**Kick-off: wheeled robot car for the micro:bit**

Schools buy from our catalogue in class sets, and teachers want a small robot car that pupils program with the micro:bit V2 they already own. It should follow lines, avoid obstacles, measure distance, and make light and sound. Its working parts must stay open to view, because they are part of the lesson. Plan on 5,000 a year.

**Must accept**
- The micro:bit V2: 51.6 x 42 x 1.6 mm, edge contacts at 1.27 mm pitch, buttons and display in reach.
- Our stock ultrasonic module: board 45 x 20 mm, four pins at 2.54 mm.
- A 5 V USB lead for charging, with the battery in place.

**Targets**
- Turns on the spot inside a 125 mm circle; no taller than 110 mm with the card in; under 300 g.
- At least 1 m/s on a level floor; climbs a board tilted 10 degrees.
- 7.4 V nominal supply; 1.5 hours at an average of 4 W.
- Follows black tape 15 to 20 mm wide.
- Survives a hand leaning on top with 50 N, at the middle or over either end, and a 50 N sideways knock on the top's rim.
- One switch cuts drives and logic. If a pupil's program hangs, the wheels lose power within 0.5 s.
- Cells can be replaced, and one put in backwards must do no harm.
- A school technician can change a motor with hand tools and no soldering.

It works indoors, in dry rooms, on smooth flat floors and tables.

We have our own assembly and soldering benches, a small machine shop and printers. Our regular suppliers cover sheet metal, castings, plastics, springs, circuit boards, turned parts, rubber, extrusions, cable sets and catalogue drives.

# The design

## What the floor and the pupils ask

At the 300 g limit the car weighs 2.94 N. On a 10 degree board it needs 2.94 x sin 10° = 0.51 N, plus 0.15 N of rolling drag (5 %). That is 0.66 N, or 0.0069 N m at each of two 42 mm wheels.

The hand is the harsher load. Fifty newtons is some seventeen times the car's weight. At the middle it goes to the wheels, about 26 N each; over an end, all of it can go to one support.

## A layout inside 125 mm

Two driven wheels on one axle turn the car about its own centre, so a round body sweeps no corners.

| Choice | Taken | Alternative | Why it loses |
|---|---|---|---|
| Running gear | Two wheels, a ball at each end | Four 42 mm wheels, same track | Sweeps a circle of about 133 mm |
| Balance | Two balls | One tail ball | Cells put 40 g x 28.3 mm = 1,130 g mm behind the axle; card, sensors and connectors some 970 ahead. So near balance, braking would tip the nose down |
| Frame | Two circuit boards on four posts | One board | A leaning hand would land on cells and motors |
| Card | Upright, ahead of the axle | Flat on top | It would cover the middle, where the hand leans |
| Cells | Two 14500 | Two 18650 | Behind the motors the second bay, about 75 mm long, meets a 69 mm chord, even in the full 125 mm circle |

The boards are needed anyway, and as frame they leave nearly everything in view. Both are 108 mm across and 1.6 mm thick. The ultrasonic module's top edge is 26.6 mm above the lower deck, so a 25 mm spacer is too short and a 30 mm one fits.

## Drive: speed against climb

I choose an N20 gearmotor: 6 V, 600 rpm, 30:1, and 0.012 N m that it can hold.

- **Speed:** 10 turns a second x 132 mm = 1.32 m/s free, about 1.27 under rolling drag.
- **Climb:** 0.012 N m against 0.0069.
- **Other ratios:** 100:1 gives 0.4 m/s. 10:1 holds only 0.004 N m.
- **Stall:** tyres with friction of 0.8 slip at 2.94 x 0.8 x 0.021 / 2 = 0.025 N m, below the 0.038 available. A car against a wall spins its wheels and does not stall.

The motor lies on the lower deck and its gearbox reaches 3 mm into a hollow hub. The tyre's middle is then 3.5 mm from the gearbox face, and the 3 mm shaft sees 26 x 3.5 = 91 N mm, about 34 MPa.

A moulded saddle clamps each motor. Its feet stand 0.2 mm clear of the deck until two screws draw them down, so it grips the can as a spring. Ribs between the gearbox plates take thrust along the axle. Beside the gearbox the walls, and the ribs with them, end 5 mm above the feet: full walls would hide the gears from front and rear.

## Keeping the weight on the tyres

Four points on a rigid frame seldom all touch. The balls therefore sit 0.1 mm clear of the plane of the unstretched tyres. Stretching a tyre from 34.1 to 35 mm inside grows it to √(42² + 35² − 34.1²) = 42.7 mm, which adds about 0.37 mm. The saddles' clamping bows the deck and adds more.

Each 12 mm ball runs on four 3 mm balls. Heavy load would wedge these in their seats, so a pad 0.25 mm above the ball carries the excess straight to the deck. I estimate that it engages at about 34 N.

## Loads through decks and posts

With 50 N over one ball, each of the two posts beside it presses on the lower deck with 50 x 74.5 / 56 / 2 = 33 N, 42 mm from the middle. Even if only the 30 mm strip beyond the wheel cut-outs carried that, less 3 mm of holes, 1,400 N mm would give about 120 MPa, well below FR4's bending strength of some 345 MPa crosswise. The upper deck sees no more moment and has no cut-outs.

A 50 N knock gives each post 12.5 N x 15 mm = 188 N mm. About 94 N of clamp keeps it from tipping on its 4 mm shoulder. The stud's 1.9 mm relief gives 280 N at 100 MPa.

## Cells that go in one way

Moulded shoulders let only the plus button through, and the plus contact lies 0.4 mm behind them. A reversed cell meets plastic and the circuit stays open. The minus leaf presses with about 10 N (4 N/mm x 2.6 mm), which holds a 0.2 N cell even upside down.

## Pieces and how they are made

Ten thousand of each small part a year justifies moulds and a stamping die.

| Piece | Material | Process | What it asks of the shape |
|---|---|---|---|
| Decks | FR4 | Etched and routed board | Flat outline, R4 in the wheel cut-outs |
| Hub | ABS | Injection moulding | Hollow toward the motor, drafted |
| Tyre | Natural rubber | Compression moulding | Grooves stop at a web where the plates part |
| Motor saddle | PA6-GF30 | Injection moulding | Channel open at the feet; walls cut short beside the gears from the same side, so the mould needs no slide |
| Caster cup, cap | Acetal | Injection moulding | Bore and windows open toward the deck |
| Cell bay | PA6 | Injection moulding | Hollowed from below |
| Contacts | Spring steel, nickel finish | Stamping | One 0.3 mm strip, bends of 1.2 mm inside radius |

Posts, feet, balls, screws, gearmotors, cells, sensors, connectors and ultrasonic module are bought; the card is the pupils' own.

## Sensing, power and wiring

Five line sensors stand at 14.2 mm pitch, so 15 mm tape always covers the middle of at least one while it lies within the row. Their faces are 7.9 mm above the floor before the tyres stretch. Two obstacle sensors splay 17 degrees outward. Their signals go to spare inputs of the line sensors' converter, which leaves the card's pin P16 to the watchdog.

A 2.6 A resettable fuse sits between the cells. The slide switch turns a MOSFET that cuts drives and logic. Each motor draws 0.75 A at stall from a bridge rated 1.2 A, behind its own resettable fuse. The watchdog turns the drive signals off 0.2 s after the last pulse that the program's main loop sends on P16.

One 20-way ribbon folds between the decks. Each motor's two leads end in a plug.

## Assembly and service

1. Solder the lower deck's parts and screw on the casters.
2. Fit the cell bays with their contacts and solder them.
3. Press the motors into their saddles, screw these from below and plug in the leads.
4. Press on the wheels; fit posts and feet.
5. Fit ribbon, ultrasonic module and cells.
6. Plug in the upper deck, drive four screws and push in the card.

To change a motor, remove the upper deck and the wheel, then two screws and a plug.

## Check against the brief

- **125 mm circle:** met, 113 mm over the tyres' shoulders.
- **110 mm height:** met, 95 mm.
- **300 g:** met on an estimate of 235 g; to be weighed.
- **1 m/s:** met by calculation, 1.27 m/s.
- **10 degrees:** missed at the board's foot, where the balls can lift the tyres by about 3.5 mm. Set on the board, the car climbs it by calculation. Both casters must give upward on springs by more than 3.5 mm, which takes smaller balls, as only 2.3 mm lies between the present ones and the deck; how stiff, and how far the car then nods, is to be worked out.
- **1.5 h at 4 W, 7.4 V:** met by calculation, with cells of 1 Ah: 7.4 V x 1 Ah / 4 W = 1.85 h when new, and 1.5 h until they have aged to 81 % of that. Cells of 0.8 Ah would miss it by a minute even when new, at 7.4 V x 0.8 Ah / 4 W = 1.48 h. The larger ones take a quarter longer to charge.
- **15 to 20 mm tape, obstacles, distance:** to be tested.
- **Light and sound:** met, by the card's LED display and a buzzer.
- **50 N on top:** missed with the loosest sizes, whose motor clamp keeps 40 N of the 84 N needed; the decks hold. The casters' stop pads and the gearboxes' bushes are to be tested, and so is the motor clamp: a wheel's 26 N levers about 50 N against the saddle's roof, and the clamp may fall from an estimated 340 N to 40 N with the loosest sizes. The saddles' pads must be raised until even these keep more than 26 x 27.5 / 8.5 = 84 N once the polyamide has relaxed, or the motor tips about its rear end, 27.5 mm from the tyre's middle and 8.5 mm from the pads' middle; the load on screws and deck is to be worked out.
- **50 N knock:** to be tested; it relies on tight post joints.
- **Switch; hung program in 0.5 s:** to be tested. A watchdog on the data bus would miss a program that hangs but keeps polling, so this one waits for the main loop's pulse. Only a change on the pin counts: stuck high or low, it stops the wheels too. The price is that a pause of more than 0.2 s in the loop also stops them, and a pulse sent from a background task would defeat the watchdog.
- **Cells replaced or reversed:** met, with button-top cells only. They lift out by hand once the upper deck is off. AA cells of 1.5 V fit too and must never be charged; how the charger refuses them is to be worked out.
- **Micro:bit, ultrasonic module:** met; both plug in. The card's display starts 15 mm and its buttons 22 mm above the upper deck, in reach over the 10.2 mm socket.
- **USB charging:** to be tested; a step-up charger takes 5 V at 0.5 A from a micro-B socket, which accepts the same lead as the card. It sits at the lower deck's rear right edge, beside the cell bays, so the lead reaches it with the cells fitted. Its mouth stands 1 mm beyond the edge, so that the plug's grip clears the deck.
- **Motor change:** met, with a screwdriver: six screws, a push-on wheel and a plug. The motor is bought with its leads and plug.
- **Open view:** partly missed. Below the saddles' shortened walls each motor's first two gears show, but from front and rear the tyre still covers all but 3 mm of the 9 mm gearbox; the other gears show once the wheel is pulled off. To show them with it on, hub and tyre must end at the gearbox's face, which takes 6 mm off the tyre's width; the longer lever on shaft and clamp is to be worked out. The clamp's pads and screws lie clear of the cut in its walls; what it costs the saddle in stiffness is to be measured at the mould trial.

As drawn, with no suspension, a hollow or the foot of a ramp can lift the driven wheels, until the casters are sprung. More squeeze in the saddles would grip better but bow the deck further, so the height of their pads is to be settled at the mould trial.

Open points, which the model below doesn't show yet:

- **Hold up release:** casters, saddle pads, wheel width, the charger's guard against AA cells.

design.py (build123d, millimetres) builds the pieces and their assembly, and ends with product, the parts list, where each made piece names the folder of its shop programs. Its other words: bodies: what moves as one, the first standing still; joins: how the copies of a body hold; joints: a tree, each at 0 in the pose drawn; holds_by: the pair that keeps a setting, or hand, or load; flexible: thin and springy; stops: copies that meet at the end of a range; couples: gears, screws, belts and cables; rolls: how it runs on the floor; cables: drawn only; order: each copy with the way it comes from, and how far; show: about six seconds of the product at work; along: threaded on before the wire is fixed; yearly: how many are made in a year; spec: the ratings, loads, sizes and flows of such a product; drives: what moves each axis; unit: two parts of one bought reducer or screw. Part 1 of 2:

FILE: design.py
"""Two-deck round robot car for the micro:bit: two gearmotor wheels and two ball casters.

x runs along the axle to the robot's right, y forward, z up from the floor.
"""
from collections import namedtuple
from math import acos, atan2, cos, degrees, hypot, pi, radians, sin, tan

from build123d import *


UP = (Align.CENTER, Align.CENTER, Align.MIN)
DOWN = (Align.CENTER, Align.CENTER, Align.MAX)
SIDES = (-1, 1)  # left, right
DRAFT = 0.6  # degrees, the least on any moulding

# Wheels
WHEEL_D, WHEEL_W, TRACK = 42, 19, 87
AXLE_Z = WHEEL_D / 2
WHEEL_TURNS = (81, 222)
TYRE_BORE, SIDEWALL, TYRE_CROWN, TYRE_SHOULDER = 27.6, 3, 0.3, 1.8
TYRE_STRETCH = 0.9  # on the hub's diameter
GROOVES, GROOVE_W, GROOVE_DEPTH, GROOVE_WAVE, TREAD_WEB = 20, 2.1, 1.4, 1.5, 0.5
HUB_D, HUB_WALL, HUB_FACE, HUB_DRAFT = 35, 1.5, 1.9, 1  # the rim lies inside the tyre
HUB_W = WHEEL_W - 2 * SIDEWALL
HUB_BOSS_D, HUB_BOSS_L, HUB_PLAY = 6, 8.4, 0.04
HUB_RIB_D, HUB_RIB_ANGLE, HUB_CRUSH = 0.8, 65, 0.12  # two crush ribs press the shaft on its flat
HUB_SLIT_W, HUB_SLIT_L = 1, 6.6
HUB_TEETH, TOOTH_W, TOOTH_T, TOOTH_R, TOOTH_OUT = 12, 3, 1.3, 12.8, 2.7  # for an optical encoder

# N20 gearmotor, 30:1; z along its shaft from the gearbox's face
MOTOR_W, MOTOR_H, GEARBOX_L, CAN_L, END_CAP_L = 12, 10, 9, 13.8, 1.2
SHAFT_D, SHAFT_FLAT, SHAFT_L = 3, 2.5, 10
MOTOR_X = TRACK / 2 + HUB_W / 2 - SHAFT_L
MOTOR_BACK = GEARBOX_L + CAN_L + END_CAP_L
PLATE_T, MID_PLATE_Z, MID_PLATE_T = 0.8, -4.6, 0.6
TAB_SPAN, TAB_OUT = 7.6, 1
MODULE, BACKLASH = 0.15, 0.03
STAGES = ((16, 32), (14, 28), (12, 30), (12, 36))  # pinion and wheel, from the motor on
STAGE_Z = ((-8.1, -7.1), (-7, -6), (-5.9, -4.7), (-3.2, -0.9))
GEAR_PIN_D, ROTOR_SHAFT_D, BUSH_PLAY = 0.8, 1, 0.04
CAN_WALL, ARMATURE_D, ARMATURE_Z, COMMUTATOR_D = 0.5, 8.2, (-19, -12), 2.4

# Motor saddle; x outward from its screws, z up from its feet
SADDLE_X, SADDLE_SPAN = 27, 18
SADDLE_BACK, SADDLE_WALL, SADDLE_PLAY, SADDLE_MOUTH = 9, 2, 0.2, 0.4
# The screws draw the feet down onto the deck, so that roof and deck clamp the can as a spring
SADDLE_GAP = 0.2  # takes up the scatter of saddle and can; more would bow the deck
PAD_SPAN, PAD_W, PAD_H = 5.4, 1.2, 0.4  # on the can's flat
GRIP_XS, GRIP_D, GRIP_CRUSH = (-7.5, 2.5), 1.2, 0.1  # ribs that centre the can
THRUST_RIB, RIB_PLAY, RIB_FOOT, RIB_LEAD = 1.2, 0.1, 3, 1.2
GEAR_VIEW_H, THRUST_FOOT = 5.2, 6.5  # beside the gearbox the walls end above the first gears, and the thrust ribs just over that
SADDLE_PEG_AT, SADDLE_PEG_HOLE = (-7.5, 7.4), 1.6
EAR_W, EAR_SPAN, EAR_R, EAR_H, EAR_PILOT = 6, 23.6, 2.5, 6.6, 1.7

# Motor plugs and their sockets, JST PH with two ways
MOTOR_SOCKET_AT, PH_PITCH, PH_PIN, PH_TAIL = (18.3, 14), 2, 0.5, 4.5
PH_SOCKET_SIZE, PH_FLOOR, PH_PLUG_SIZE, PH_KEY_W = (7.95, 5, 6.6), 1.8, (4.7, 3.4, 6.85), 2.4
MOTOR_LEAD_D, MOTOR_LEAD_LOOP = 0.9, 15.5

# Decks, posts and feet
DECK_D, DECK_T, MASK = 108, 1.6, "#0f508c"
CUTOUT_X, CUTOUT_L, CUTOUT_R = 31, 48, 4
POST_X, POST_Y, POST_L, POST_AF, FOOT_L = 42, 28, 30, 4, 6
POST_THREAD, POST_PITCH, POST_TAP_DRILL, POST_CHAMFER = 2.5, 0.45, 2.05, 0.35  # M2.5 hexagon spacers
STUD_L, RELIEF_D, RELIEF_W, POST_TAPPED, POST_DRILLED = 6, 1.9, 1.1, 6, 8
POST_HOLE, M2_HOLE = 2.7, 2.2
TAPPING_SCREW = (2, 8, 3.8, 1.66, 1.6)  # diameter, length, head across and high, point
LOWER_TOP = AXLE_Z - MOTOR_H / 2
LOWER_Z = LOWER_TOP - DECK_T
UPPER_Z = LOWER_TOP + POST_L
UPPER_TOP = UPPER_Z + DECK_T
POSTS = [(a * POST_X, b * POST_Y) for a in SIDES for b in SIDES]
SADDLE_SCREWS = [(a * SADDLE_X, b * SADDLE_SPAN / 2) for a in SIDES for b in SIDES]

# Ball casters; z up from the deck's underside
CASTER_Y, CASTER_SPAN = 46.5, 16
# The tyres grow on their hubs and the saddles bow the deck: both raise the casters further, so that the tyres always carry the weight
CASTER_LIFT = 0.1  # clear of the unstretched tyres' plane
BALL_D, BALL_PLAY, SUPPORT_D = 12, 0.15, 3
CUP_D, CUP_H, CUP_EAR_D, CUP_EAR_H, CUP_ROUND = 14.7, 11, 5.6, 8.3, 1
CUP_PILOT, CUP_PILOT_DEPTH = 1.6, 7
WINDOW_W, WINDOW_DEPTH, WINDOW_ANGLE = 2.6, 5.6, 45
LUG_W, CAP_PLAY, SKIRT_H, SKIRT_WALL = 3.8, 0.1, 1.9, 1.3
BALL_STOP_D, BALL_STOP_GAP = 4, 0.25  # a pad on the cap, just over the ball
BALL_Z = CASTER_LIFT + BALL_D / 2 - LOWER_Z
SUPPORT_R = (BALL_D + SUPPORT_D) / 2 * sin(radians(45))  # the support balls touch at 45 degrees
CAP_T = -(BALL_Z + SUPPORT_R + SUPPORT_D / 2)
CASTER_SCREWS = [(a * CASTER_SPAN / 2, b * CASTER_Y) for b in SIDES for a in SIDES]

# Cell bays for 14500 cells (AA size, IEC 14.5 x 50.5 at most); x along the cell, z up from the deck
CELL_D, CELL_L, BUTTON_D, BUTTON_H, POLE_D, SLEEVE_T = 14.2, 50.3, 5.4, 1.2, 9, 0.15
BAY_L, BAY_W, BAY_H, BAY_ROOM, CRADLE_D, BAY_FLOOR = 60, 16, 15.3, 52, 14.5, 1.1
BAY_YS, BAY_TURNS = (-36.4, -20.2), (0, 180)
SHOULDER_Z, TOWER_TOP_W, NOTCH_W, NOTCH_H = 10, 12.4, 5, 4.5
SLOT_W, SILL_H, LEDGE_H, LEDGE_DEPTH = 7, 5.5, 3.8, 1.1
KEY_T, KEY_H, KEY_LEAD = 1.2, 11.5, 1.5  # shoulders at the plus end, between which only the button passes
KEY_SETBACK = 0.4  # the free plus leaf lies behind the shoulders, so that a reversed cell doesn't touch it
PEG_AT, PEG_D, PEG_L, PEG_HOLE = (-28, 7.1), 1.5, 1.4, 1.7
CELL_Z = BAY_FLOOR + CELL_D / 2

# Cell contacts, drawn as they sit: a leg, folded over into a leaf that presses on the pole
CONTACT_X, CONTACT_T, CONTACT_W, CONTACT_BEND_R = 27.4, 0.3, 6.4, 1.2
NECK_W, TAPER_Z = 4.4, (9, 12.5)  # leg and leaf widen toward the fold, which is bent most
TAIL_W, TAIL_L, TAIL_HOLE, SHANK_W, SHANK_H = 1.2, 3.2, 1.5, 6.4, 3.6  # the shank's shoulders hold the bay down
BARB = 0.2  # on each edge of the shank
KNEE_Z, LEG_L, LEG_LEAN, TIP_L = 6, 7.2, 16, 1  # the tip meets the leg, as a stop, only beyond the longest cell
CONTACT_DENT = 0.1
Leaf = namedtuple("Leaf", "crest_z slope press tip_bend")  # where it touches, its lean, how far the cell has pushed it back, and the bend at its crest
MINUS_LEAF = Leaf(5.6, 9, 2.6, 45)  # holds the cell on the shoulders: 4 N/mm, 10.6 N; 6.4 N with a cell of 49.2 and 11.3 N with one of 50.5
PLUS_LEAF = Leaf(CELL_Z, 12, BUTTON_H - KEY_SETBACK, 70)  # 9 N/mm, 7.3 N; 5.4 N with IEC's lowest button of 1

# Headers and sockets on the 2.54 mm grid
PITCH, PIN_W, PIN_HOLE, PIN_TAIL = 2.54, 0.64, 1, 3
PIN_GRIP = 0.04  # by which a socket is narrower than its pin
LOWER_HEADER_Y, UPPER_HEADER_Y = 22.3, 13.3
HEADER_SIZE, HEADER_FLOOR, HEADER_WALL, KEY_W = (33, 8.8, 9), 2.5, 1.2, 4.5  # IEC 60603-13, 20 ways
PLUG_SIZE, RIBBON_Z, RIBBON_D, RIBBON_FOLD_Y = (30.3, 6.1, 10.5), 10.5, 1.2, -7
HEADER_PINS = [((k // 2 - 4.5) * PITCH, (0.5 - k % 2) * PITCH) for k in range(20)]
SONAR_SOCKET_Y, SONAR_SOCKET_H, SONAR_SOCKET_FLOOR = 28.3, 7, 1.5
SONAR_PINS = [((1.5 - k) * PITCH, 0) for k in range(4)]

# HC-SR04 ultrasonic module; x across, y up, z rearward from the face of its board
SONAR_SIZE, SONAR_Y, SONAR_Z, SONAR_PIN_DROP = (45, 20, 1.2), 33.5, 32.6, 8.3
SONAR_CAN_D, SONAR_CAN_L, SONAR_SPAN, SONAR_MESH_D = 16, 12, 26, 13

# Sensors and controls
LINE_Y, LINE_PITCH, LINE_SIZE = 33.2, 14.2, (4.9, 6.4, 6.5)
LINE_XS = [k * LINE_PITCH for k in range(-2, 3)]
LINE_PINS = [(a * PITCH / 2, b * 1.4) for b in SIDES for a in (b, -b)]
OBSTACLE_AT, OBSTACLE_SPLAY, OBSTACLE_SIZE = (20, 38.6), 17, (9, 6.5, 5.4)
OBSTACLE_PINS = [(x, 0) for x in (-3.3, -0.8, 0.8, 3.3)]
LEAD_D, LEAD_HOLE, LEAD_TAIL = 0.5, 0.8, 2.7
TRIMMER_AT, TRIMMER_SIZE, TRIMMER_ROTOR_D, TRIMMER_TURN = (23, 23.6), (6.8, 7, 4.7), 3, 270
TRIMMER_PINS = [(-PITCH, -PITCH / 2), (0, PITCH / 2), (PITCH, -PITCH / 2)]
SWITCH_Y, SWITCH_SIZE, SWITCH_PITCH, SWITCH_REACH, KNOB_W, KNOB_H, SWITCH_TRAVEL = -18, (9, 3.6, 3.5), 2.5, 4.6, 1.5, 2, 2
BUZZER_AT, BUZZER_W, BUZZER_H, BUZZER_SEAM, BUZZER_PAD = (15.2, -4.9), 8.5, 4, 1.4, 3.6
USB_AT, USB_DEPTH, USB_LEG_L = (36.9, -36.9, -135), 5.6, 2.1  # its mouth stands 1 mm beyond the deck's edge
USB_LEGS = [(s * 3.6, -0.8) for s in SIDES]

# micro:bit V2 and its edge socket (40 contacts at 1.27 mm); on the card, x across, y up, z rearward
CARD_W, CARD_H, CARD_T, CARD_R, PLATING = 51.6, 42, 1.6, 3, 0.04
CARD_Y, CARD_SEAT = 21.8, 4
SOCKET_SIZE, SOCKET_SLOT = (56.6, 5.4, 10.2), 1.9
FINGER_PITCH, FINGER_H = 1.27, 5.6
FORK_W, FORK_T, FORK_BASE, FORK_TOP, FORK_PRESS = 3.1, 0.3, 2, 8.5, 0.1  # the socket's contacts
RING_XS, RING_Y, RING_D, RING_HOLE = (-21.6, -11.4, 0, 11.4, 21.6), 7.2, 5.2, 4
SOCKET_PINS = [((k - 19.5) * FINGER_PITCH, (0.5 - k % 2) * PITCH) for k in range(40)]
CARD_USB, CARD_RESET, CARD_JST, CARD_SPEAKER, CARD_INTERFACE = (0, 40), (9.3, 38.4), (19.3, 39), (0, 21.8), (15.6, 24.6)
CARD_BUTTONS = [(-20.8, 21), (20.8, 21)]
CARD_PASSIVES = {  # by their angle
    0: [(-23.4, 10.4), (-18.4, 10), (-16.2, 9.8), (-14.2, 12.2), (-13.6, 10.4), (-11.2, 13.6), (-11.2, 15), (-10.8, 16.4), (-8.8, 16.4),
        (-10.4, 17.6), (-7.4, 22.8), (-3.8, 25.2), (10.6, 22.2), (19.4, 27.2), (18, 19.6), (18, 15), (21.6, 12.8), (5.4, 29.2), (21.4, 32.2)],
    90: [(-19.6, 15.2), (-19.8, 11), (-20.4, 25.6), (-7.2, 39.8), (-7.2, 37.6), (4, 29.2), (9.2, 27.4), (9.2, 30), (15.8, 18.6), (16.8, 18.6),
         (17.8, 18), (19.6, 15.2), (20.6, 15.2), (20.2, 22), (22.4, 22.4), (22.4, 19.6), (16, 15), (18.2, 29.6), (10.8, 32.2)],
    45: [(-19.2, 17.2), (-18.4, 22.4), (-19.8, 23.4), (-18, 27.4), (-19.4, 28.6), (-16, 29.8), (-14.4, 32), (-12, 31.6), (-10.2, 28.6), (-12.8, 18.4),
         (-9, 19.8), (-7.4, 24.4), (-5.4, 28.6), (-3.2, 28.2), (7, 25.4), (9, 24.2), (11.2, 26), (11.4, 29), (14.2, 29.2), (20.8, 24.2), (22.2, 24.8)]}


def polar(radius, angle):
    return radius * cos(radians(angle)), radius * sin(radians(angle))


def lean(height):
    """How far a drafted wall leans over this height."""
    return height * tan(radians(DRAFT))


def placed(points, x=0, y=0, angle=0):
    """A pattern of points, turned and moved to its place on a deck."""
    c, s = polar(1, angle)
    return [(x + u * c - v * s, y + u * s + v * c) for u, v in points]


def flipped(points):
    """The pattern of a part that hangs under a deck."""
    return [(u, -v) for u, v in points]


# Where the leaded parts stand in the decks: pins in their order, and the holes' diameter
OBSTACLE_PLACES = [(s * OBSTACLE_AT[0], OBSTACLE_AT[1], -s * OBSTACLE_SPLAY) for s in SIDES]
MOTOR_TAB_X = MOTOR_X - MOTOR_BACK - TAB_OUT
LOWER_PINS = {
    "header": (placed(HEADER_PINS, 0, LOWER_HEADER_Y), PIN_HOLE),
    "sonar": (placed(SONAR_PINS, 0, SONAR_SOCKET_Y), PIN_HOLE),
    "usb": (placed(USB_LEGS, *USB_AT), PIN_HOLE),
    **{f"cell {k + 1}": (placed([(-CONTACT_X, 0), (CONTACT_X, 0)], 0, BAY_YS[k], BAY_TURNS[k]), TAIL_HOLE) for k in (0, 1)},
    **{f"motor {k + 1}": ([(s * MOTOR_TAB_X, b * TAB_SPAN / 2) for b in SIDES], PIN_HOLE) for k, s in enumerate(SIDES)},
    **{f"line {k + 1}": (placed(flipped(LINE_PINS), x, LINE_Y), LEAD_HOLE) for k, x in enumerate(LINE_XS)},
    **{f"obstacle {k + 1}": (placed(OBSTACLE_PINS, *at), LEAD_HOLE) for k, at in enumerate(OBSTACLE_PLACES)},
    **{f"trimmer {k + 1}": (placed(flipped(TRIMMER_PINS), s * TRIMMER_AT[0], TRIMMER_AT[1]), LEAD_HOLE) for k, s in enumerate(SIDES)}}
UPPER_PINS = {
    "header": (placed(flipped(HEADER_PINS), 0, UPPER_HEADER_Y), PIN_HOLE),
    "socket": (placed(SOCKET_PINS, 0, CARD_Y), LEAD_HOLE)}
PEGS = [placed([PEG_AT], 0, y, turn)[0] for y, turn in zip(BAY_YS, BAY_TURNS)]
SADDLE_PEG_HOLES = [(a * (SADDLE_X + SADDLE_PEG_AT[0]), b * SADDLE_PEG_AT[1]) for a in SIDES for b in SIDES]
LOWER_HOLES = [(POSTS, POST_HOLE), (SADDLE_SCREWS + CASTER_SCREWS, M2_HOLE), (PEGS, PEG_HOLE), (SADDLE_PEG_HOLES, SADDLE_PEG_HOLE)]
UPPER_HOLES = [(POSTS, POST_HOLE)]


# ---------------------------------------------------------------- decks, posts and feet

def lower_deck_outline():
    with BuildSketch() as outline:
        Circle(DECK_D / 2)
        with Locations(*[(s * (CUTOUT_X + DECK_D / 4), 0) for s in SIDES]):
            RectangleRounded(DECK_D / 2, CUTOUT_L, CUTOUT_R, mode=Mode.SUBTRACT)
    return outline.sketch


def upper_deck_outline():
    with BuildSketch() as outline:
        Circle(DECK_D / 2)
    return outline.sketch


def drilled_deck(outline, holes):
    with BuildPart() as deck:
        extrude(outline, DECK_T)
        for points, diameter in holes:
            with Locations(*points):
                Cylinder(diameter / 2, DECK_T, align=UP, mode=Mode.SUBTRACT)
    return deck.part


def make_lower_deck():
    return drilled_deck(lower_deck_outline(), LOWER_HOLES + list(LOWER_PINS.values()))


def make_upper_deck():
    return drilled_deck(upper_deck_outline(), UPPER_HOLES + list(UPPER_PINS.values()))


POST_CORNER_R = POST_AF / 2 / cos(radians(30))
DRILL_POINT = POST_TAP_DRILL / 2 / tan(radians(59))
THREAD_MOUTH = 0.25  # countersink beyond the thread's diameter


def hexagon_bar(length):
    """A length of hexagon bar with the corners of both ends turned off."""
    with BuildPart() as bar:
        with BuildSketch():
            RegularPolygon(POST_CORNER_R, 6)
        extrude(amount=length)
        r, c = POST_CORNER_R + 0.05, POST_CHAMFER
        with BuildSketch(Plane.XZ):
            Polygon((0, 0), (r - c, 0), (r, c), (r, length - c), (r - c, length), (0, length), align=None)
        revolve(axis=Axis.Z, mode=Mode.INTERSECT)
    return bar.part


def make_post():
    r, core, c = POST_THREAD / 2, POST_TAP_DRILL / 2, POST_CHAMFER
    with BuildPart() as post:
        add(hexagon_bar(POST_L))
        with BuildSketch(Plane.XZ):  # stud with its relief
            Polygon((0, 0), (0, -STUD_L), (r - c, -STUD_L), (r, c - STUD_L), (r, -RELIEF_W), (RELIEF_D / 2, -RELIEF_W), (RELIEF_D / 2, 0), align=None)
        revolve(axis=Axis.Z)
        with BuildSketch(Plane.XZ.shift_origin((0, 0, POST_L))):  # tapped hole
            Polygon((0, 0), (0, -POST_DRILLED - DRILL_POINT), (core, -POST_DRILLED), (core, -POST_TAPPED), (r, -POST_TAPPED),
                    (r, -THREAD_MOUTH), (r + THREAD_MOUTH, 0), align=None)
        revolve(axis=Axis.Z, mode=Mode.SUBTRACT)
    return post.part


def make_foot():
    r, m = POST_THREAD / 2, THREAD_MOUTH
    with BuildPart() as foot:
        add(hexagon_bar(FOOT_L))
        with BuildSketch(Plane.XZ):
            Polygon((0, 0), (r + m, 0), (r, m), (r, FOOT_L - m), (r + m, FOOT_L), (0, FOOT_L), align=None)
        revolve(axis=Axis.Z, mode=Mode.SUBTRACT)
    return foot.part


# ---------------------------------------------------------------- wheel; z outward from its middle

def d_section(diameter, over_flat):
    """The gearmotor's 3 mm D-shaft; the flat looks toward -x."""
    with BuildSketch() as section:
        Circle(diameter / 2)
        with Locations((diameter / 2 - over_flat, 0)):
            Rectangle(diameter, diameter, align=(Align.MAX, Align.CENTER), mode=Mode.SUBTRACT)
    return section.sketch


def hub_drum():
    """The hub's outer shape."""
    with BuildPart() as drum:
        with BuildSketch(Plane.XY.offset(-HUB_W / 2)):
            Circle(HUB_D / 2 + lean(HUB_W) / 2)
        extrude(amount=HUB_W, taper=DRAFT)
        fillet(drum.edges().sort_by(Axis.Z)[-1], 1)
    return drum.part


def make_hub():
    face, under = HUB_W / 2, HUB_W / 2 - HUB_FACE
    with BuildPart() as hub:
        add(hub_drum())
        with BuildSketch(Plane.XY.offset(-face)):
            Circle(HUB_D / 2 - HUB_WALL + lean(HUB_W))
        extrude(amount=HUB_W - HUB_FACE, taper=HUB_DRAFT, mode=Mode.SUBTRACT)
        fillet(hub.edges().filter_by_position(Axis.Z, under - 0.01, under + 0.01), 0.5)
        with BuildSketch(Plane.XY.offset(under)):  # encoder teeth
            with PolarLocations(TOOTH_R, HUB_TEETH):
                Rectangle(TOOTH_T, TOOTH_W)
        extrude(amount=-(under + face + TOOTH_OUT), taper=HUB_DRAFT)
        with BuildSketch(Plane.XY.offset(under)):  # a rib ties each to the rim
            with PolarLocations(TOOTH_R, HUB_TEETH):
                Rectangle(HUB_D / 2 - TOOTH_R - HUB_WALL / 2, 1.25, align=(Align.MIN, Align.CENTER))
        extrude(amount=-(under + face - 1), taper=HUB_DRAFT)
        with BuildSketch(Plane.XY.offset(under)):  # boss
            Circle(HUB_BOSS_D / 2)
        extrude(amount=HUB_FACE - HUB_BOSS_L, taper=HUB_DRAFT)
        with BuildSketch(Plane.XY.offset(face)):  # the face is dished between boss and rim
            Circle(TOOTH_R - 1)
            Circle(HUB_BOSS_D / 2 + 0.5, mode=Mode.SUBTRACT)
        extrude(amount=-0.3, taper=30, mode=Mode.SUBTRACT)
        extrude(Pos(Z=face) * d_section(SHAFT_D + HUB_PLAY, SHAFT_FLAT + HUB_PLAY / 2), -HUB_BOSS_L, mode=Mode.SUBTRACT)
        rod(HUB_RIB_D, face - HUB_BOSS_L, under, [polar((SHAFT_D + HUB_RIB_D) / 2 - HUB_CRUSH, s * HUB_RIB_ANGLE) for s in SIDES])
        with Locations((0, 0, face - HUB_BOSS_L)):  # lead-in
            Cone(SHAFT_D / 2 + 0.3, SHAFT_D / 2 - 0.7, 1, align=UP, mode=Mode.SUBTRACT)
        with BuildSketch(Plane.XY.offset(face)):  # relief slit
            Rectangle(HUB_SLIT_L, HUB_SLIT_W, align=(Align.MIN, Align.CENTER))
        extrude(amount=-HUB_FACE, mode=Mode.SUBTRACT)
    return hub.part


def tyre_drum(sunk=0):
    """The tyre's outer shape, solid; sunk gives the grooves' floor."""
    r, w = WHEEL_D / 2 - sunk, WHEEL_W / 2
    with BuildPart() as drum:
        with BuildSketch(Plane.XZ) as section:
            with BuildLine():
                Polyline((r - TYRE_CROWN, w), (0, w), (0, -w), (r - TYRE_CROWN, -w))
                ThreePointArc((r - TYRE_CROWN, -w), (r, 0), (r - TYRE_CROWN, w))
            make_face()
            fillet(section.vertices().group_by(Axis.X)[-1], TYRE_SHOULDER - sunk / 2)
        revolve(axis=Axis.Z)
    return drum.part


def make_tyre():
    floor = WHEEL_D / 2 - TYRE_CROWN - TYRE_SHOULDER - GROOVE_DEPTH
    with BuildPart() as groove:  # one wave: two arcs that end at a web in the tread's middle
        with BuildSketch(Plane.YZ.offset(floor)):
            for s in SIDES:
                line = [(0.2 * GROOVE_WAVE, TREAD_WEB / 2), (GROOVE_WAVE, WHEEL_W / 4), (0.3 * GROOVE_WAVE, WHEEL_W / 2 + 0.5)]
                fore, aft = ([(s * (u + side * GROOVE_W / 2), s * v) for u, v in line] for side in SIDES)
                with BuildLine():
                    ThreePointArc(*fore)
                    Line(fore[-1], aft[-1])
                    ThreePointArc(*aft)
                    Line(aft[0], fore[0])
                make_face()
        extrude(amount=5, dir=(1, 0, 0))
        add(tyre_drum(GROOVE_DEPTH), mode=Mode.SUBTRACT)
    with BuildPart() as tyre:
        add(tyre_drum())
        with PolarLocations(0, GROOVES):
            add(groove.part, mode=Mode.SUBTRACT)
        Cylinder(TYRE_BORE / 2, WHEEL_W, mode=Mode.SUBTRACT)
        fillet(tyre.edges().filter_by(GeomType.CIRCLE).filter_by(lambda e: abs(e.radius - TYRE_BORE / 2) < 0.01), 0.5)
        with BuildPart(mode=Mode.SUBTRACT) as seat:  # the hub's seat
            Cylinder((HUB_D - TYRE_STRETCH) / 2, HUB_W)
            fillet(seat.edges().filter_by(GeomType.CIRCLE), 0.5)
    return tyre.part


# ---------------------------------------------------------------- gearmotor (bought as one unit)

def mesh_distance(stage):
    return MODULE * sum(STAGES[stage]) / 2


PIN_A_ANGLE = -42
PIN_A = polar(mesh_distance(0), PIN_A_ANGLE)  # carries the first and the third gear
PIN_B = placed([polar(mesh_distance(1), 182)], *PIN_A)[0]  # carries the second
GEAR_AXES = [(0, 0), PIN_A, PIN_B, PIN_A, (0, 0)]  # rotor, three gears, output shaft
PILLARS = [(4.25, 3.6), (-4.25, -3.6)]


def gear_turns(output):
    """The angles at which rotor, gears and output shaft are in mesh."""
    turns = [output]
    for k in (3, 2, 1, 0):
        (pinion, wheel), (x0, y0), (x1, y1) = STAGES[k], GEAR_AXES[k + 1], GEAR_AXES[k]
        line = degrees(atan2(y1 - y0, x1 - x0))
        turns.insert(0, line + 180 + (180 - wheel * (turns[0] - line)) / pinion)
    return turns


def spur_gear(teeth, z0, z1):
    """Involute teeth, 20 degrees; one points along +x."""
    pitch = MODULE * teeth / 2
    base, tip, root = pitch * cos(radians(20)), pitch + MODULE, pitch - 1.25 * MODULE

    def half(r):
        angle = acos(min(base / r, 1))
        return degrees((pi * MODULE / 2 - BACKLASH / 2) / (2 * pitch) + tan(radians(20)) - radians(20) - tan(angle) + angle)

    with BuildPart() as gear:
        with BuildSketch(Plane.XY.offset(z0)):
            with BuildLine():
                for k in range(teeth):
                    rise, fall, following = ([polar(r, 360 * n / teeth + s * half(r)) for r in (root, pitch, tip)] for n, s in ((k, -1), (k, 1), (k + 1, -1)))
                    ThreePointArc(*rise)
                    Line(rise[-1], fall[-1])
                    ThreePointArc(*fall)
                    Line(fall[0], following[0])
            make_face()
        extrude(amount=z1 - z0, dir=(0, 0, 1))
    return gear.part


def rod(diameter, z0, z1, points=((0, 0),), mode=Mode.ADD):
    """Adds upright cylinders to the part in hand."""
    with Locations(*[(x, y, z0) for x, y in points]):
        Cylinder(diameter / 2, z1 - z0, align=UP, mode=mode)


def block(width, depth, z0, z1, points=((0, 0),), angle=0, mode=Mode.ADD):
    """Adds upright boxes to the part in hand."""
    with Locations(*[Pos(x, y, z0) * Rot(Z=angle) for x, y in points]):
        Box(width, depth, z1 - z0, align=UP, mode=mode)


def can_section(inset=0):
    with BuildSketch() as section:
        Circle(MOTOR_W / 2 - inset)
        Rectangle(MOTOR_W, MOTOR_H - 2 * inset, mode=Mode.INTERSECT)
    return section.sketch


def make_gearbox_frame():
    with BuildPart() as frame:
        for z, thickness in ((-GEARBOX_L, PLATE_T), (MID_PLATE_Z, MID_PLATE_T), (-PLATE_T, PLATE_T)):
            with BuildSketch(Plane.XY.offset(z)):
                RectangleRounded(MOTOR_W, MOTOR_H, 0.6)
            extrude(amount=thickness)
        rod(2.6, MID_PLATE_Z, MID_PLATE_Z + MID_PLATE_T, [PIN_A], Mode.SUBTRACT)
        rod(2.2, -GEARBOX_L, 0, PILLARS)
        rod(GEAR_PIN_D, -GEARBOX_L, 0, [PIN_A])
        rod(GEAR_PIN_D, -GEARBOX_L, MID_PLATE_Z, [PIN_B])
        rod(1.1, -GEARBOX_L, STAGE_Z[1][0] - 0.1, [PIN_B])
        rod(4, 0, 0.7)
        rod(SHAFT_D + BUSH_PLAY, -PLATE_T, 0.7, mode=Mode.SUBTRACT)
        rod(ROTOR_SHAFT_D + BUSH_PLAY, MID_PLATE_Z, MID_PLATE_Z + MID_PLATE_T, mode=Mode.SUBTRACT)
        rod(3, -GEARBOX_L, PLATE_T - GEARBOX_L, mode=Mode.SUBTRACT)
        rod(1.6, -PLATE_T, 0, [(-4.5, 0), (4.5, 0)], Mode.SUBTRACT)  # M1.6, not used here
    return frame.part


def make_compound_gear(stage):
    """The wheel of this stage on the pinion of the next."""
    with BuildPart() as gear:
        add(spur_gear(STAGES[stage][1], *STAGE_Z[stage]))
        add(spur_gear(STAGES[stage + 1][0], STAGE_Z[stage][1], STAGE_Z[stage + 1][1]))
        rod(GEAR_PIN_D + BUSH_PLAY, -GEARBOX_L, 0, mode=Mode.SUBTRACT)
    return gear.part


def make_output_shaft():
    with BuildPart() as shaft:
        extrude(d_section(SHAFT_D, SHAFT_FLAT), SHAFT_L)
        chamfer(shaft.edges().group_by(Axis.Z)[-1], 0.2)
        rod(SHAFT_D, MID_PLATE_Z + MID_PLATE_T + 0.1, 1.4)
        rod(ROTOR_SHAFT_D, MID_PLATE_Z, 0)
        add(spur_gear(STAGES[3][1], *STAGE_Z[3]))
    return shaft.part


def make_motor_can():
    back = -GEARBOX_L - CAN_L
    with BuildPart() as can:
        extrude(Pos(Z=back) * can_section(), CAN_L)
        extrude(Pos(Z=back) * can_section(CAN_WALL), CAN_L - CAN_WALL, mode=Mode.SUBTRACT)
        rod(3, -GEARBOX_L - 1, PLATE_T - GEARBOX_L)  # front bush
        rod(ROTOR_SHAFT_D + BUSH_PLAY, back, 0, mode=Mode.SUBTRACT)
        block(0.8, 0.4, back + 4, back + 9.5, [(a * 1.8, b * MOTOR_H / 2) for a in SIDES for b in SIDES], mode=Mode.SUBTRACT)  # beads that locate the magnets
    return can.part


def make_motor_magnet():
    with BuildPart() as magnet:
        rod(MOTOR_W - 2 * CAN_WALL, ARMATURE_Z[0] - 1, ARMATURE_Z[1] + 1)
        rod(ARMATURE_D + 0.4, -MOTOR_BACK, 0, mode=Mode.SUBTRACT)
        block(MOTOR_W / 2, 7.6, -MOTOR_BACK, 0, [(MOTOR_W / 4 + 1, 0)], mode=Mode.INTERSECT)
    return magnet.part


def make_motor_end_cap():
    with BuildPart() as cap:
        extrude(Pos(Z=-MOTOR_BACK) * can_section(), END_CAP_L)
        rod(5, -MOTOR_BACK - 1, -MOTOR_BACK)
        rod(ROTOR_SHAFT_D + BUSH_PLAY, -MOTOR_BACK - 1, 0, mode=Mode.SUBTRACT)
        block(0.3, 1.5, -MOTOR_BACK, 0, [(s * TAB_SPAN / 2, 0) for s in SIDES], mode=Mode.SUBTRACT)
    return cap.part


def make_motor_terminal():
    """A solder tab with its brush, which lies on the commutator."""
    inside, brush_y = END_CAP_L - MOTOR_BACK, COMMUTATOR_D / 2 + 0.06
    with BuildPart() as terminal:
        block(0.3, 1.5, -MOTOR_BACK - TAB_OUT - 0.8, inside + 0.5, [(TAB_SPAN / 2, 0)])
        block(0.3, 2 * brush_y + 0.1, inside + 0.5, inside + 1.3, [(TAB_SPAN / 2, 0)])
        block(TAB_SPAN / 2 + 0.6, 0.1, inside + 0.5, inside + 1.3, [(TAB_SPAN / 4 - 0.3, brush_y)])
    return terminal.part


def make_motor_rotor():
    with BuildPart() as rotor:
        with BuildSketch(Plane.XY.offset(ARMATURE_Z[0])):  # three poles
            Circle(ARMATURE_D / 2)
            Circle(ARMATURE_D / 2 - 0.6, mode=Mode.SUBTRACT)
            with PolarLocations(ARMATURE_D / 2, 3, 60):
                Rectangle(2, 1.2, mode=Mode.SUBTRACT)
            with PolarLocations(0, 3):
                Rectangle(ARMATURE_D / 2 - 0.3, 1.2, align=(Align.MIN, Align.CENTER))
            Circle(1.1)
        extrude(amount=ARMATURE_Z[1] - ARMATURE_Z[0])
        rod(ROTOR_SHAFT_D, -MOTOR_BACK - 0.8, STAGE_Z[0][1])
        rod(COMMUTATOR_D, END_CAP_L - MOTOR_BACK + 0.1, ARMATURE_Z[0] - 1.2)
        rod(2, ARMATURE_Z[1], -GEARBOX_L - 1.1)
        add(spur_gear(STAGES[0][0], *STAGE_Z[0]))
    return rotor.part


def make_motor_coil():
    with BuildPart() as coil:
        block(1.7, 3.2, ARMATURE_Z[0] - 1, ARMATURE_Z[1] + 1, [(2.1, 0)])
        fillet(coil.edges().filter_by(Axis.X), 1.2)
        block(ARMATURE_D, 1.2, *ARMATURE_Z, mode=Mode.SUBTRACT)
    return coil.part


# ---------------------------------------------------------------- motor saddle

SADDLE_FRONT = MOTOR_X - SADDLE_X
SADDLE_INSIDE, SADDLE_ROOF = MOTOR_W + SADDLE_PLAY + 2 * lean(MOTOR_H), MOTOR_H - SADDLE_GAP + PAD_H
SADDLE_EARS = [(0, s * SADDLE_SPAN / 2) for s in SIDES]


def saddle_block():
    """The saddle's outer shape."""
    with BuildPart() as body:
        with BuildSketch():
            with Locations(((SADDLE_FRONT - SADDLE_BACK) / 2, 0)):
                Rectangle(SADDLE_FRONT + SADDLE_BACK, SADDLE_INSIDE + 2 * SADDLE_WALL)
        extrude(amount=SADDLE_ROOF + SADDLE_WALL, taper=DRAFT)
        fillet(body.edges().group_by(Axis.Z)[-1].filter_by(Axis.X), SADDLE_WALL + 0.3)
        with BuildSketch():
            RectangleRounded(EAR_W, EAR_SPAN, EAR_R)
        extrude(amount=EAR_H, taper=DRAFT)
    return body.part


def make_saddle():
    inset = PLATE_T + RIB_PLAY + THRUST_RIB / 2
    ribs = [(x, s * MOTOR_W / 2) for x in (SADDLE_FRONT - GEARBOX_L + inset, SADDLE_FRONT - inset) for s in SIDES]
    grips = [(x, s * ((MOTOR_W + GRIP_D) / 2 - GRIP_CRUSH)) for x in GRIP_XS for s in SIDES]
    pad_from, pad_to = 0.5 - SADDLE_BACK, SADDLE_FRONT - GEARBOX_L - 0.5
    with BuildPart() as rib:
        with BuildSketch(Plane.XY.offset(SADDLE_ROOF)):
            Rectangle(THRUST_RIB, THRUST_RIB)
        extrude(amount=THRUST_FOOT - SADDLE_ROOF, taper=DRAFT)
        extrude(rib.faces().sort_by(Axis.Z)[0], RIB_LEAD, taper=15)  # lead-in
    with BuildPart() as saddle:
        add(saddle_block())
        with BuildSketch():
            Rectangle(4 * SADDLE_FRONT, SADDLE_INSIDE)
        extrude(amount=SADDLE_ROOF, taper=DRAFT, mode=Mode.SUBTRACT)
        fillet([e for e in saddle.edges().filter_by(Axis.X) if abs(e.center().Z - SADDLE_ROOF) < 0.01], 0.5)
        chamfer(saddle.edges().group_by(Axis.Z)[0].filter_by(Axis.X).filter_by(lambda e: abs(e.center().Y) < SADDLE_INSIDE / 2 + 0.01), SADDLE_MOUTH)
        with Locations(*ribs):  # between the gearbox's outer plates they take the wheel's thrust
            add(rib.part)
        rod(GRIP_D, RIB_FOOT, SADDLE_ROOF, grips)
        with Locations(*[(x, y, RIB_FOOT) for x, y in grips]):  # their lead-in
            Cone(GRIP_D / 6, GRIP_D / 2, RIB_LEAD, align=DOWN)
        block(pad_to - pad_from, PAD_W, SADDLE_ROOF - PAD_H, SADDLE_ROOF, [((pad_from + pad_to) / 2, s * PAD_SPAN / 2) for s in SIDES])  # pads press the can on the deck
        rod(PEG_D, -SADDLE_GAP - PEG_L, 0, [(SADDLE_PEG_AT[0], s * SADDLE_PEG_AT[1]) for s in SIDES])  # pegs aim the axle
        chamfer(saddle.edges().group_by(Axis.Z)[0], 0.3)
        rod(EAR_PILOT, 0, EAR_H, SADDLE_EARS, Mode.SUBTRACT)
        with Locations(*SADDLE_EARS):
            Cone(EAR_PILOT / 2 + 0.3, EAR_PILOT / 2, 0.3, align=UP, mode=Mode.SUBTRACT)
        with BuildSketch():  # opens the gears to view
            with Locations((SADDLE_FRONT - GEARBOX_L, 0)):
                Rectangle(2 * GEARBOX_L, 4 * MOTOR_W, align=(Align.MIN, Align.CENTER))
        extrude(amount=GEAR_VIEW_H, taper=DRAFT, mode=Mode.SUBTRACT)
    return saddle.part


# ---------------------------------------------------------------- caster

CUP_EARS = [(s * CASTER_SPAN / 2, 0) for s in SIDES]
CUP_BORE_R = BALL_D / 2 + BALL_PLAY


def cup_block():
    """The cup's outer shape."""
    with BuildPart() as ears:
        with BuildSketch():
            SlotCenterToCenter(CASTER_SPAN, CUP_EAR_D)
        extrude(amount=-CUP_EAR_H, taper=DRAFT)
        fillet(ears.edges().group_by(Axis.Z)[0], CUP_ROUND)
    with BuildPart() as body:
        Cone(CUP_D / 2 - lean(CUP_H), CUP_D / 2, CUP_H, align=DOWN)
        fillet(body.edges().sort_by(Axis.Z)[0], CUP_ROUND)
        add(ears.part)
    return body.part


def make_caster_cup():
    with BuildPart() as cup:
        add(cup_block())
        with BuildSketch(Plane.XZ):  # the bore ends in a lip that keeps the ball in
            with BuildLine():
                Polyline((0, BALL_Z - CUP_BORE_R), (0, 0), (CUP_BORE_R + lean(-BALL_Z), 0), (CUP_BORE_R, BALL_Z))
                CenterArc((0, BALL_Z), CUP_BORE_R, -90, 90)
            make_face()
        revolve(axis=Axis.Z, mode=Mode.SUBTRACT)
        with BuildSketch(Plane.XY.offset(-WINDOW_DEPTH)):  # each window's edges seat a support ball
            with PolarLocations(CUP_BORE_R, 4, WINDOW_ANGLE):
                Rectangle(4, WINDOW_W)
        extrude(amount=WINDOW_DEPTH, taper=-DRAFT, mode=Mode.SUBTRACT)
        with PolarLocations(CUP_BORE_R, 4, WINDOW_ANGLE):  # seats for the cap's lugs
            Box(4, LUG_W + 2 * CAP_PLAY, CAP_T, align=DOWN, mode=Mode.SUBTRACT)
        rod(CUP_PILOT, -CUP_PILOT_DEPTH, 0, CUP_EARS, Mode.SUBTRACT)
        with Locations(*CUP_EARS):
            Cone(CUP_PILOT / 2, CUP_PILOT / 2 + 0.3, 0.3, align=DOWN, mode=Mode.SUBTRACT)
    return cup.part


def make_caster_cap():
    """Takes the support balls' thrust to the deck"""
    r = CUP_BORE_R - CAP_PLAY / 2
    with BuildPart() as cap:
        with BuildSketch(Plane.XY.offset(-CAP_T)):  # a skirt keeps the support balls apart
            Circle(r)
            Circle(r - SKIRT_WALL, mode=Mode.SUBTRACT)
        extrude(amount=-SKIRT_H)
        chamfer(cap.edges().group_by(Axis.Z)[0].sort_by(SortBy.RADIUS)[-1], 0.4)
        with PolarLocations(r, 4):
            Box(4, SUPPORT_D + 2 * CAP_PLAY, CUP_H, align=DOWN, mode=Mode.SUBTRACT)
        with BuildSketch():
            with PolarLocations(r, 4):
                Rectangle(4, LUG_W)
            Circle(CUP_D / 2 - lean(CAP_T), mode=Mode.INTERSECT)
            Circle(r)
        extrude(amount=-CAP_T)
        rod(BALL_STOP_D, BALL_Z + BALL_D / 2 + BALL_STOP_GAP, -CAP_T)  # takes a knock before the support balls wedge in their windows
        roots = cap.edges().filter_by(GeomType.CIRCLE).filter_by_position(Axis.Z, -CAP_T - 0.01, -CAP_T + 0.01)
        fillet([e for e in roots if e.radius < r - SKIRT_WALL / 2], 0.4)
    return cap.part


# ---------------------------------------------------------------- cell bay, contact and cell

CRADLE_Z = BAY_FLOOR + CRADLE_D / 2
SILL_X = CONTACT_X + CONTACT_T / 2
SHANK_Z = BAY_FLOOR + 0.2
KEY_X = BUTTON_H - CELL_L / 2  # the cell's shoulder


def bay_block():
    """The bay's outer shape."""
    with BuildPart() as body:
        with BuildSketch():
            Rectangle(BAY_L, BAY_W)
        extrude(amount=BAY_H, taper=DRAFT)
        with BuildSketch(Plane.YZ):  # the ends narrow toward the top
            with Locations((0, SHOULDER_Z)):
                Rectangle(BAY_W + 2, SHOULDER_Z, align=(Align.CENTER, Align.MAX))
            Polygon((-BAY_W / 2, SHOULDER_Z), (BAY_W / 2, SHOULDER_Z), (TOWER_TOP_W / 2, BAY_H), (-TOWER_TOP_W / 2, BAY_H), align=None)
        extrude(amount=BAY_L, both=True, mode=Mode.INTERSECT)
    return body.part


def bay_underside():
    """What is hollowed from below: the notch across the middle, the cradle's flanks and the four corners."""
    flank = (BAY_ROOM - NOTCH_W) / 2 - 2 * BAY_FLOOR
    with BuildPart() as hollows:
        with BuildSketch():
            with GridLocations((BAY_ROOM + NOTCH_W) / 2, BAY_W - 2 * BAY_FLOOR - 3, 2, 2):
                Rectangle(flank, 3)
        extrude(amount=NOTCH_H, taper=2 * DRAFT)
        with Locations((0, 0, CRADLE_Z)):
            Cylinder(CRADLE_D / 2 + BAY_FLOOR, BAY_L, rotation=(0, 90, 0), mode=Mode.SUBTRACT)
        with BuildSketch():
            Rectangle(NOTCH_W, BAY_W + 2)
        extrude(amount=NOTCH_H, taper=DRAFT)
        with BuildSketch():
            with GridLocations((BAY_L + BAY_ROOM) / 2, SLOT_W + 3.6, 2, 2):
                Rectangle(1.8, 1.6)
        extrude(amount=SHOULDER_Z + 1, taper=DRAFT)
    return hollows.part


def make_cell_bay():
    with BuildPart() as room:
        with BuildSketch(Plane.YZ):
            with Locations((0, CRADLE_Z)):
                Circle(CRADLE_D / 2)
                Rectangle(BAY_W + 2, BAY_H, align=(Align.CENTER, Align.MIN))
        extrude(amount=BAY_L / 2, both=True)
        with BuildSketch():
            Rectangle(BAY_ROOM, BAY_W + 4)
        extrude(amount=BAY_H + 1, taper=-DRAFT, mode=Mode.INTERSECT)
    with BuildPart() as seat:  # for one contact: a slot, a well with a groove each side for the shank, a hole for the tail
        with BuildSketch(Plane.XY.offset(SILL_H)):
            with Locations((CONTACT_X, 0)):
                Rectangle(8, SLOT_W)
        extrude(amount=BAY_H, taper=-DRAFT)
        with BuildSketch(Plane.XY.offset(LEDGE_H)):
            with Locations((BAY_L / 2, 0)):
                Rectangle(2 * LEDGE_DEPTH, SLOT_W - 2 * lean(SILL_H - LEDGE_H))
        extrude(amount=SILL_H - LEDGE_H, taper=-DRAFT)
        with BuildSketch(Plane.XY.offset(SHANK_Z)):
            with Locations((SILL_X, 0)):
                Rectangle(2, NECK_W + 0.4, align=(Align.MAX, Align.CENTER))
                Rectangle(CONTACT_T, SHANK_W, align=(Align.MAX, Align.CENTER))
        extrude(amount=SILL_H)
        block(1.2, TAIL_W + 0.4, 0, SILL_H, [(SILL_X - 0.6, 0)])
    with BuildPart() as key:  # two shoulders, which the slot parts
        with BuildSketch(Plane.XY.offset(BAY_FLOOR)):
            with Locations((KEY_X, 0)):
                Rectangle(BAY_ROOM / 2 + KEY_X + 1, SLOT_W + 2 * KEY_T, align=(Align.MAX, Align.CENTER))
        extrude(amount=KEY_H - BAY_FLOOR, taper=DRAFT)
        chamfer(key.edges().group_by(Axis.Z)[-1].sort_by(Axis.X)[-1], KEY_LEAD)
        with BuildSketch():
            Rectangle(BAY_L, SLOT_W - 2 * lean(SILL_H))
        extrude(amount=BAY_H, taper=-DRAFT, mode=Mode.SUBTRACT)
    with BuildPart() as bay:
        add(bay_block())
        add(room.part, mode=Mode.SUBTRACT)
        add(key.part)
        with PolarLocations(0, 2):
            add(seat.part, mode=Mode.SUBTRACT)
        add(bay_underside(), mode=Mode.SUBTRACT)
        rod(PEG_D, -PEG_L, 0, [PEG_AT])
        chamfer(bay.edges().group_by(Axis.Z)[0], 0.3)
    return bay.part


def contact_bends(leaf):
    """Knee, the fold's two bends, and the crest."""
    return -LEG_LEAN, 90 + LEG_LEAN, 90 - leaf.slope, leaf.tip_bend


def contact_straights(leaf):
    """The five straight lengths from tail to tip; top and slant bring the crest onto the pole."""
    r, tilt, slope = CONTACT_BEND_R + CONTACT_T / 2, radians(LEG_LEAN), radians(leaf.slope)
    fold_x = r - 2 * r * cos(tilt) + LEG_L * sin(tilt)
    fold_z = KNEE_Z + 2 * r * sin(tilt) + LEG_L * cos(tilt)
    slant = (fold_z - leaf.crest_z) / cos(slope)
    top = CONTACT_X + fold_x - slant * sin(slope) - r - CONTACT_T / 2 - CELL_L / 2 + CONTACT_DENT
    return TAIL_L + KNEE_Z, LEG_L, top, slant, TIP_L


def shank_half_outline():
    """Half widths by height: the tail, and the shank with its lead-in and barb."""
    top = SHANK_Z + SHANK_H
    return [(TAIL_W / 2, -TAIL_L), (TAIL_W / 2, SHANK_Z), (SHANK_W / 2 - 0.3, SHANK_Z), (SHANK_W / 2, SHANK_Z + 0.8), (SHANK_W / 2, top - 1.2),
            (SHANK_W / 2 + BARB, top), (NECK_W / 2, top)]

def folded_contact(leaf):
    """x outward from the leg's middle, z up from the deck."""
    r = CONTACT_BEND_R + CONTACT_T / 2
    with BuildPart() as contact:
        with BuildSketch(Plane.XZ):
            with BuildLine():
                ends = []
                for side in SIDES:  # the strip's two faces
                    at, heading = Vector(-side * CONTACT_T / 2, -TAIL_L), 90
                    start = at
                    for length, bend in zip(contact_straights(leaf), (*contact_bends(leaf), 0)):
                        at = PolarLine(at, length, heading) @ 1
                        if bend:
                            at = JernArc(at, polar(1, heading), r - side * CONTACT_T / 2 * (1 if bend > 0 else -1), bend) @ 1
                            heading += bend
                    ends.append((start, at))
                for a, b in zip(*ends):
                    Line(a, b)
            make_face()
        extrude(amount=SHANK_W / 2 + BARB, both=True)
        with BuildSketch(Plane.YZ):
            half = [*shank_half_outline(), (NECK_W / 2, TAPER_Z[0]), (CONTACT_W / 2, TAPER_Z[1]), (CONTACT_W / 2, BAY_H + 1)]
            Polygon(*half, *[(-y, z) for y, z in reversed(half)], align=None)
        extrude(amount=5, both=True, mode=Mode.INTERSECT)
        block(CONTACT_BEND_R * 2, SHANK_W + 1, SHANK_Z, KNEE_Z, [(-CONTACT_T / 2 - CONTACT_BEND_R, s * (NECK_W + SHANK_W + 1) / 2) for s in SIDES], mode=Mode.SUBTRACT)  # the tip stays narrow
    return contact.part


def make_cell_contact():
    return folded_contact(MINUS_LEAF)


def make_plus_contact():
    return folded_contact(PLUS_LEAF)


def make_cell():
    """z from the minus end; the sleeve shows the can's crimp, and leaves the plus pole bare."""
    top = CELL_L - BUTTON_H
    with BuildPart() as cell:
        rod(CELL_D, 0, top)
        fillet(cell.edges().filter_by(GeomType.CIRCLE), 0.8)
        with Locations((0, 0, top - 3)):
            Torus(CELL_D / 2 + 0.9, 1.2, mode=Mode.SUBTRACT)
        rod(POLE_D, top - SLEEVE_T, top, mode=Mode.SUBTRACT)
        rod(BUTTON_D, top - SLEEVE_T, CELL_L)
        fillet(cell.edges().sort_by(Axis.Z)[-1], 0.4)
    return cell.part


# ---------------------------------------------------------------- bought parts on the decks; z from the deck's face

def make_header():
    length, width, height = HEADER_SIZE
    with BuildPart() as header:
        block(length, width, 0, height)
        block(length - 2 * HEADER_WALL, width - 2 * HEADER_WALL, HEADER_FLOOR, height, mode=Mode.SUBTRACT)
        chamfer(header.faces().sort_by(Axis.Z)[-1].inner_wires()[0].edges(), 0.4)
        block(KEY_W, width / 2, HEADER_FLOOR, height, [(0, width / 4)], mode=Mode.SUBTRACT)
        block(PIN_W, PIN_W, 0, HEADER_FLOOR, HEADER_PINS, mode=Mode.SUBTRACT)
    return header.part


def square_pin(top):
    with BuildPart() as pin:
        block(PIN_W, PIN_W, -PIN_TAIL, top)
        chamfer(pin.edges().group_by(Axis.Z)[0], 0.15)
    return pin.part


def make_header_pin():
    return square_pin(HEADER_FLOOR + 6)


def make_ribbon_plug():
    length, width, height = PLUG_SIZE
    with BuildPart() as plug:
        block(length, width, HEADER_FLOOR, HEADER_FLOOR + height)
        chamfer(plug.edges().group_by(Axis.Z)[0], 0.3)
        block(KEY_W - 0.6, 1, HEADER_FLOOR + 0.5, HEADER_SIZE[2], [(0, width / 2 + 0.5)])
        block(PIN_W - PIN_GRIP, PIN_W, HEADER_FLOOR, HEADER_FLOOR + 6.5, HEADER_PINS, mode=Mode.SUBTRACT)
        block(10 * PITCH + 0.2, width, RIBBON_Z - 0.65, RIBBON_Z + 0.65, mode=Mode.SUBTRACT)  # the ribbon's way through
    return plug.part


PH_PINS = [(s * PH_PITCH / 2, 0) for s in SIDES]


def make_motor_socket():
    length, width, height = PH_SOCKET_SIZE
    with BuildPart() as socket:
        block(length, width, 0, height)
        block(PH_PLUG_SIZE[0] + 0.1, PH_PLUG_SIZE[1] + 0.1, PH_FLOOR, height, mode=Mode.SUBTRACT)
        chamfer(socket.faces().sort_by(Axis.Z)[-1].inner_wires()[0].edges(), 0.3)
        block(PH_KEY_W, width / 2, PH_FLOOR, height, [(0, width / 4)], mode=Mode.SUBTRACT)
        with Locations(*PH_PINS):
            add(make_motor_socket_pin(), mode=Mode.SUBTRACT)
    return socket.part


def make_motor_socket_pin():
    with BuildPart() as pin:
        block(PH_PIN, PH_PIN, 0, PH_FLOOR + 3.4)
        chamfer(pin.edges().group_by(Axis.Z)[-1], 0.15)
        block(PH_PIN, PH_TAIL, 0, PH_PIN, [(0, -PH_TAIL / 2)])
    return pin.part


def make_motor_plug():
    length, width, height = PH_PLUG_SIZE
    top = PH_FLOOR + height
    with BuildPart() as plug:
        block(length, width, PH_FLOOR, top)
        chamfer(plug.edges().group_by(Axis.Z)[0], 0.3)
        block(length + 1.1, width, top - 1, top)  # flange to grip
        block(PH_KEY_W - 0.3, 0.7, PH_FLOOR + 0.5, top, [(0, width / 2 + 0.35)])
        block(PH_PIN - PIN_GRIP, PH_PIN, PH_FLOOR, top, PH_PINS, mode=Mode.SUBTRACT)
        block(1.4, 1.6, top - 2.5, top, PH_PINS, mode=Mode.SUBTRACT)  # the leads' ways
    return plug.part


def make_sonar_socket():
    with BuildPart() as socket:
        block(4 * PITCH + 0.4, PITCH, 0, SONAR_SOCKET_H)
        block(PIN_W, PIN_W, 0, SONAR_SOCKET_FLOOR, SONAR_PINS, mode=Mode.SUBTRACT)
        block(PIN_W - PIN_GRIP, PIN_W, 0, SONAR_SOCKET_H, SONAR_PINS, mode=Mode.SUBTRACT)
    return socket.part


def make_sonar_socket_pin():
    return square_pin(SONAR_SOCKET_FLOOR)


SONAR_CANS = [(s * SONAR_SPAN / 2, 0) for s in SIDES]


def make_sonar_board():
    width, height, thickness = SONAR_SIZE
    with BuildPart() as board:
        block(width, height, 0, thickness)
        rod(1.6, 0, thickness, [(a * (width / 2 - 1.7), b * (height / 2 - 1.7)) for a in SIDES for b in SIDES], Mode.SUBTRACT)
        block(PIN_W, PIN_W, 0, thickness, placed(SONAR_PINS, 0, -SONAR_PIN_DROP), mode=Mode.SUBTRACT)
    return board.part


def make_sonar_can():
    with BuildPart() as can:
        rod(SONAR_CAN_D, -SONAR_CAN_L, 0)
        fillet(can.edges().sort_by(Axis.Z)[0], 0.5)
        rod(SONAR_MESH_D, -SONAR_CAN_L, -2, mode=Mode.SUBTRACT)
    return can.part


def make_sonar_mesh():
    with BuildPart() as mesh:
        rod(SONAR_MESH_D, 0.6 - SONAR_CAN_L, 1 - SONAR_CAN_L)
        rod(7, 1 - SONAR_CAN_L, -2)  # the transducer behind it
        grid = [(1.2 * a, 1.2 * b) for a in range(-5, 6) for b in range(-5, 6)]
        block(0.8, 0.8, -SONAR_CAN_L, 0.85 - SONAR_CAN_L, [at for at in grid if hypot(*at) < SONAR_MESH_D / 2 - 0.7], mode=Mode.SUBTRACT)
    return mesh.part


def make_sonar_crystal():
    with BuildPart() as crystal:
        with BuildSketch():
            with Locations((0, 7.2)):
                SlotOverall(10.4, 4)
        extrude(amount=-3.5)
        fillet(crystal.edges().group_by(Axis.Z)[0], 0.5)
    return crystal.part


def make_sonar_chips():
    """Three chips and the header's strip, on the back"""
    back = SONAR_SIZE[2]
    with BuildPart() as chips:
        block(3.9, 8.7, back, back + 1.5, [(-15, 1), (0, 2), (15, 1)])
        block(4 * PITCH, PITCH, back, back + 2.5, [(0, -SONAR_PIN_DROP)])
        block(PIN_W, PIN_W, back, back + 2.5, placed(SONAR_PINS, 0, -SONAR_PIN_DROP), mode=Mode.SUBTRACT)
    return chips.part


def make_sonar_pin():
    reach = SONAR_Y - SONAR_SOCKET_Y
    drop = SONAR_Z - SONAR_PIN_DROP - LOWER_TOP - SONAR_SOCKET_FLOOR
    with BuildPart() as pin:
        block(PIN_W, PIN_W, -1.2, reach + PIN_W / 2)
        block(PIN_W, drop, reach - PIN_W / 2, reach + PIN_W / 2, [(0, -drop / 2)])
    return pin.part


def make_line_sensor():
    width, depth, height = LINE_SIZE
    with BuildPart() as sensor:
        block(width, depth, 0, height)
        chamfer(sensor.edges().filter_by(Axis.Z), 0.5)
        rod(2.4, height - 1.2, height, [(0, s * 1.45) for s in SIDES], Mode.SUBTRACT)
        with Locations(*[(0, s * 1.45, height - 1.3) for s in SIDES]):
            Sphere(1.1)
    return sensor.part


def make_lead():
    with BuildPart() as lead:
        rod(LEAD_D, -LEAD_TAIL, 0)
    return lead.part


def make_obstacle_sensor():
    width, depth, height = OBSTACLE_SIZE
    front = depth + 2
    with BuildPart() as sensor:
        block(width, depth, 0, height, [(0, front - depth / 2)])
        with BuildSketch(Plane.XZ.offset(-front)):
            with Locations(*[(s * 2.1, height / 2) for s in SIDES]):
                Circle(1.6)
        extrude(amount=1.8, mode=Mode.SUBTRACT)
        with Locations(*[(s * 2.1, front - 2, height / 2) for s in SIDES]):
            Sphere(1.45)
    return sensor.part


def make_obstacle_lead():
    top = OBSTACLE_SIZE[2] / 2
    with BuildPart() as lead:
        block(LEAD_D, LEAD_D, -LEAD_TAIL, top + LEAD_D / 2)
        block(LEAD_D, 2, top - LEAD_D / 2, top + LEAD_D / 2, [(0, 1)])
    return lead.part


def make_trimmer():
    width, depth, height = TRIMMER_SIZE
    with BuildPart() as trimmer:
        block(width, depth, 0, height)
        rod(TRIMMER_ROTOR_D, height - 2, height, mode=Mode.SUBTRACT)
        block(0.8, 0.6, 0, height - 0.8, [(a * 1.6, b * depth / 2) for a in SIDES for b in SIDES], mode=Mode.SUBTRACT)
        with Locations((0, 0, height)):  # the scale's ticks
            with PolarLocations(2.3, 11, 90 - TRIMMER_TURN / 2, TRIMMER_TURN, endpoint=True):
                Box(0.9, 0.25, 0.3, mode=Mode.SUBTRACT)
    return trimmer.part


def make_trimmer_rotor():
    height = TRIMMER_SIZE[2]
    with BuildPart() as rotor:
        rod(TRIMMER_ROTOR_D, height - 2, height)
        for angle in (0, 90):
            block(2.5, 0.6, height - 0.9, height, angle=angle, mode=Mode.SUBTRACT)
    return rotor.part


SWITCH_PADS = [(k * SWITCH_PITCH, s * (SWITCH_REACH - 1)) for s in SIDES for k in (-1, 0, 1)]


def make_power_switch():
    length, width, height = SWITCH_SIZE
    with BuildPart() as switch:
        block(length, width, 0, height)
        chamfer(switch.edges().filter_by(Axis.Z), 0.4)
        block(KNOB_W + SWITCH_TRAVEL, KNOB_W + 0.1, 1, height, mode=Mode.SUBTRACT)
        block(KNOB_W + SWITCH_TRAVEL + 2.2, width - 1, 1, height - 0.4, mode=Mode.SUBTRACT)
        block(0.6, 2 * SWITCH_REACH, 0, 0.3, [(k * SWITCH_PITCH, 0) for k in (-1, 0, 1)])
    return switch.part
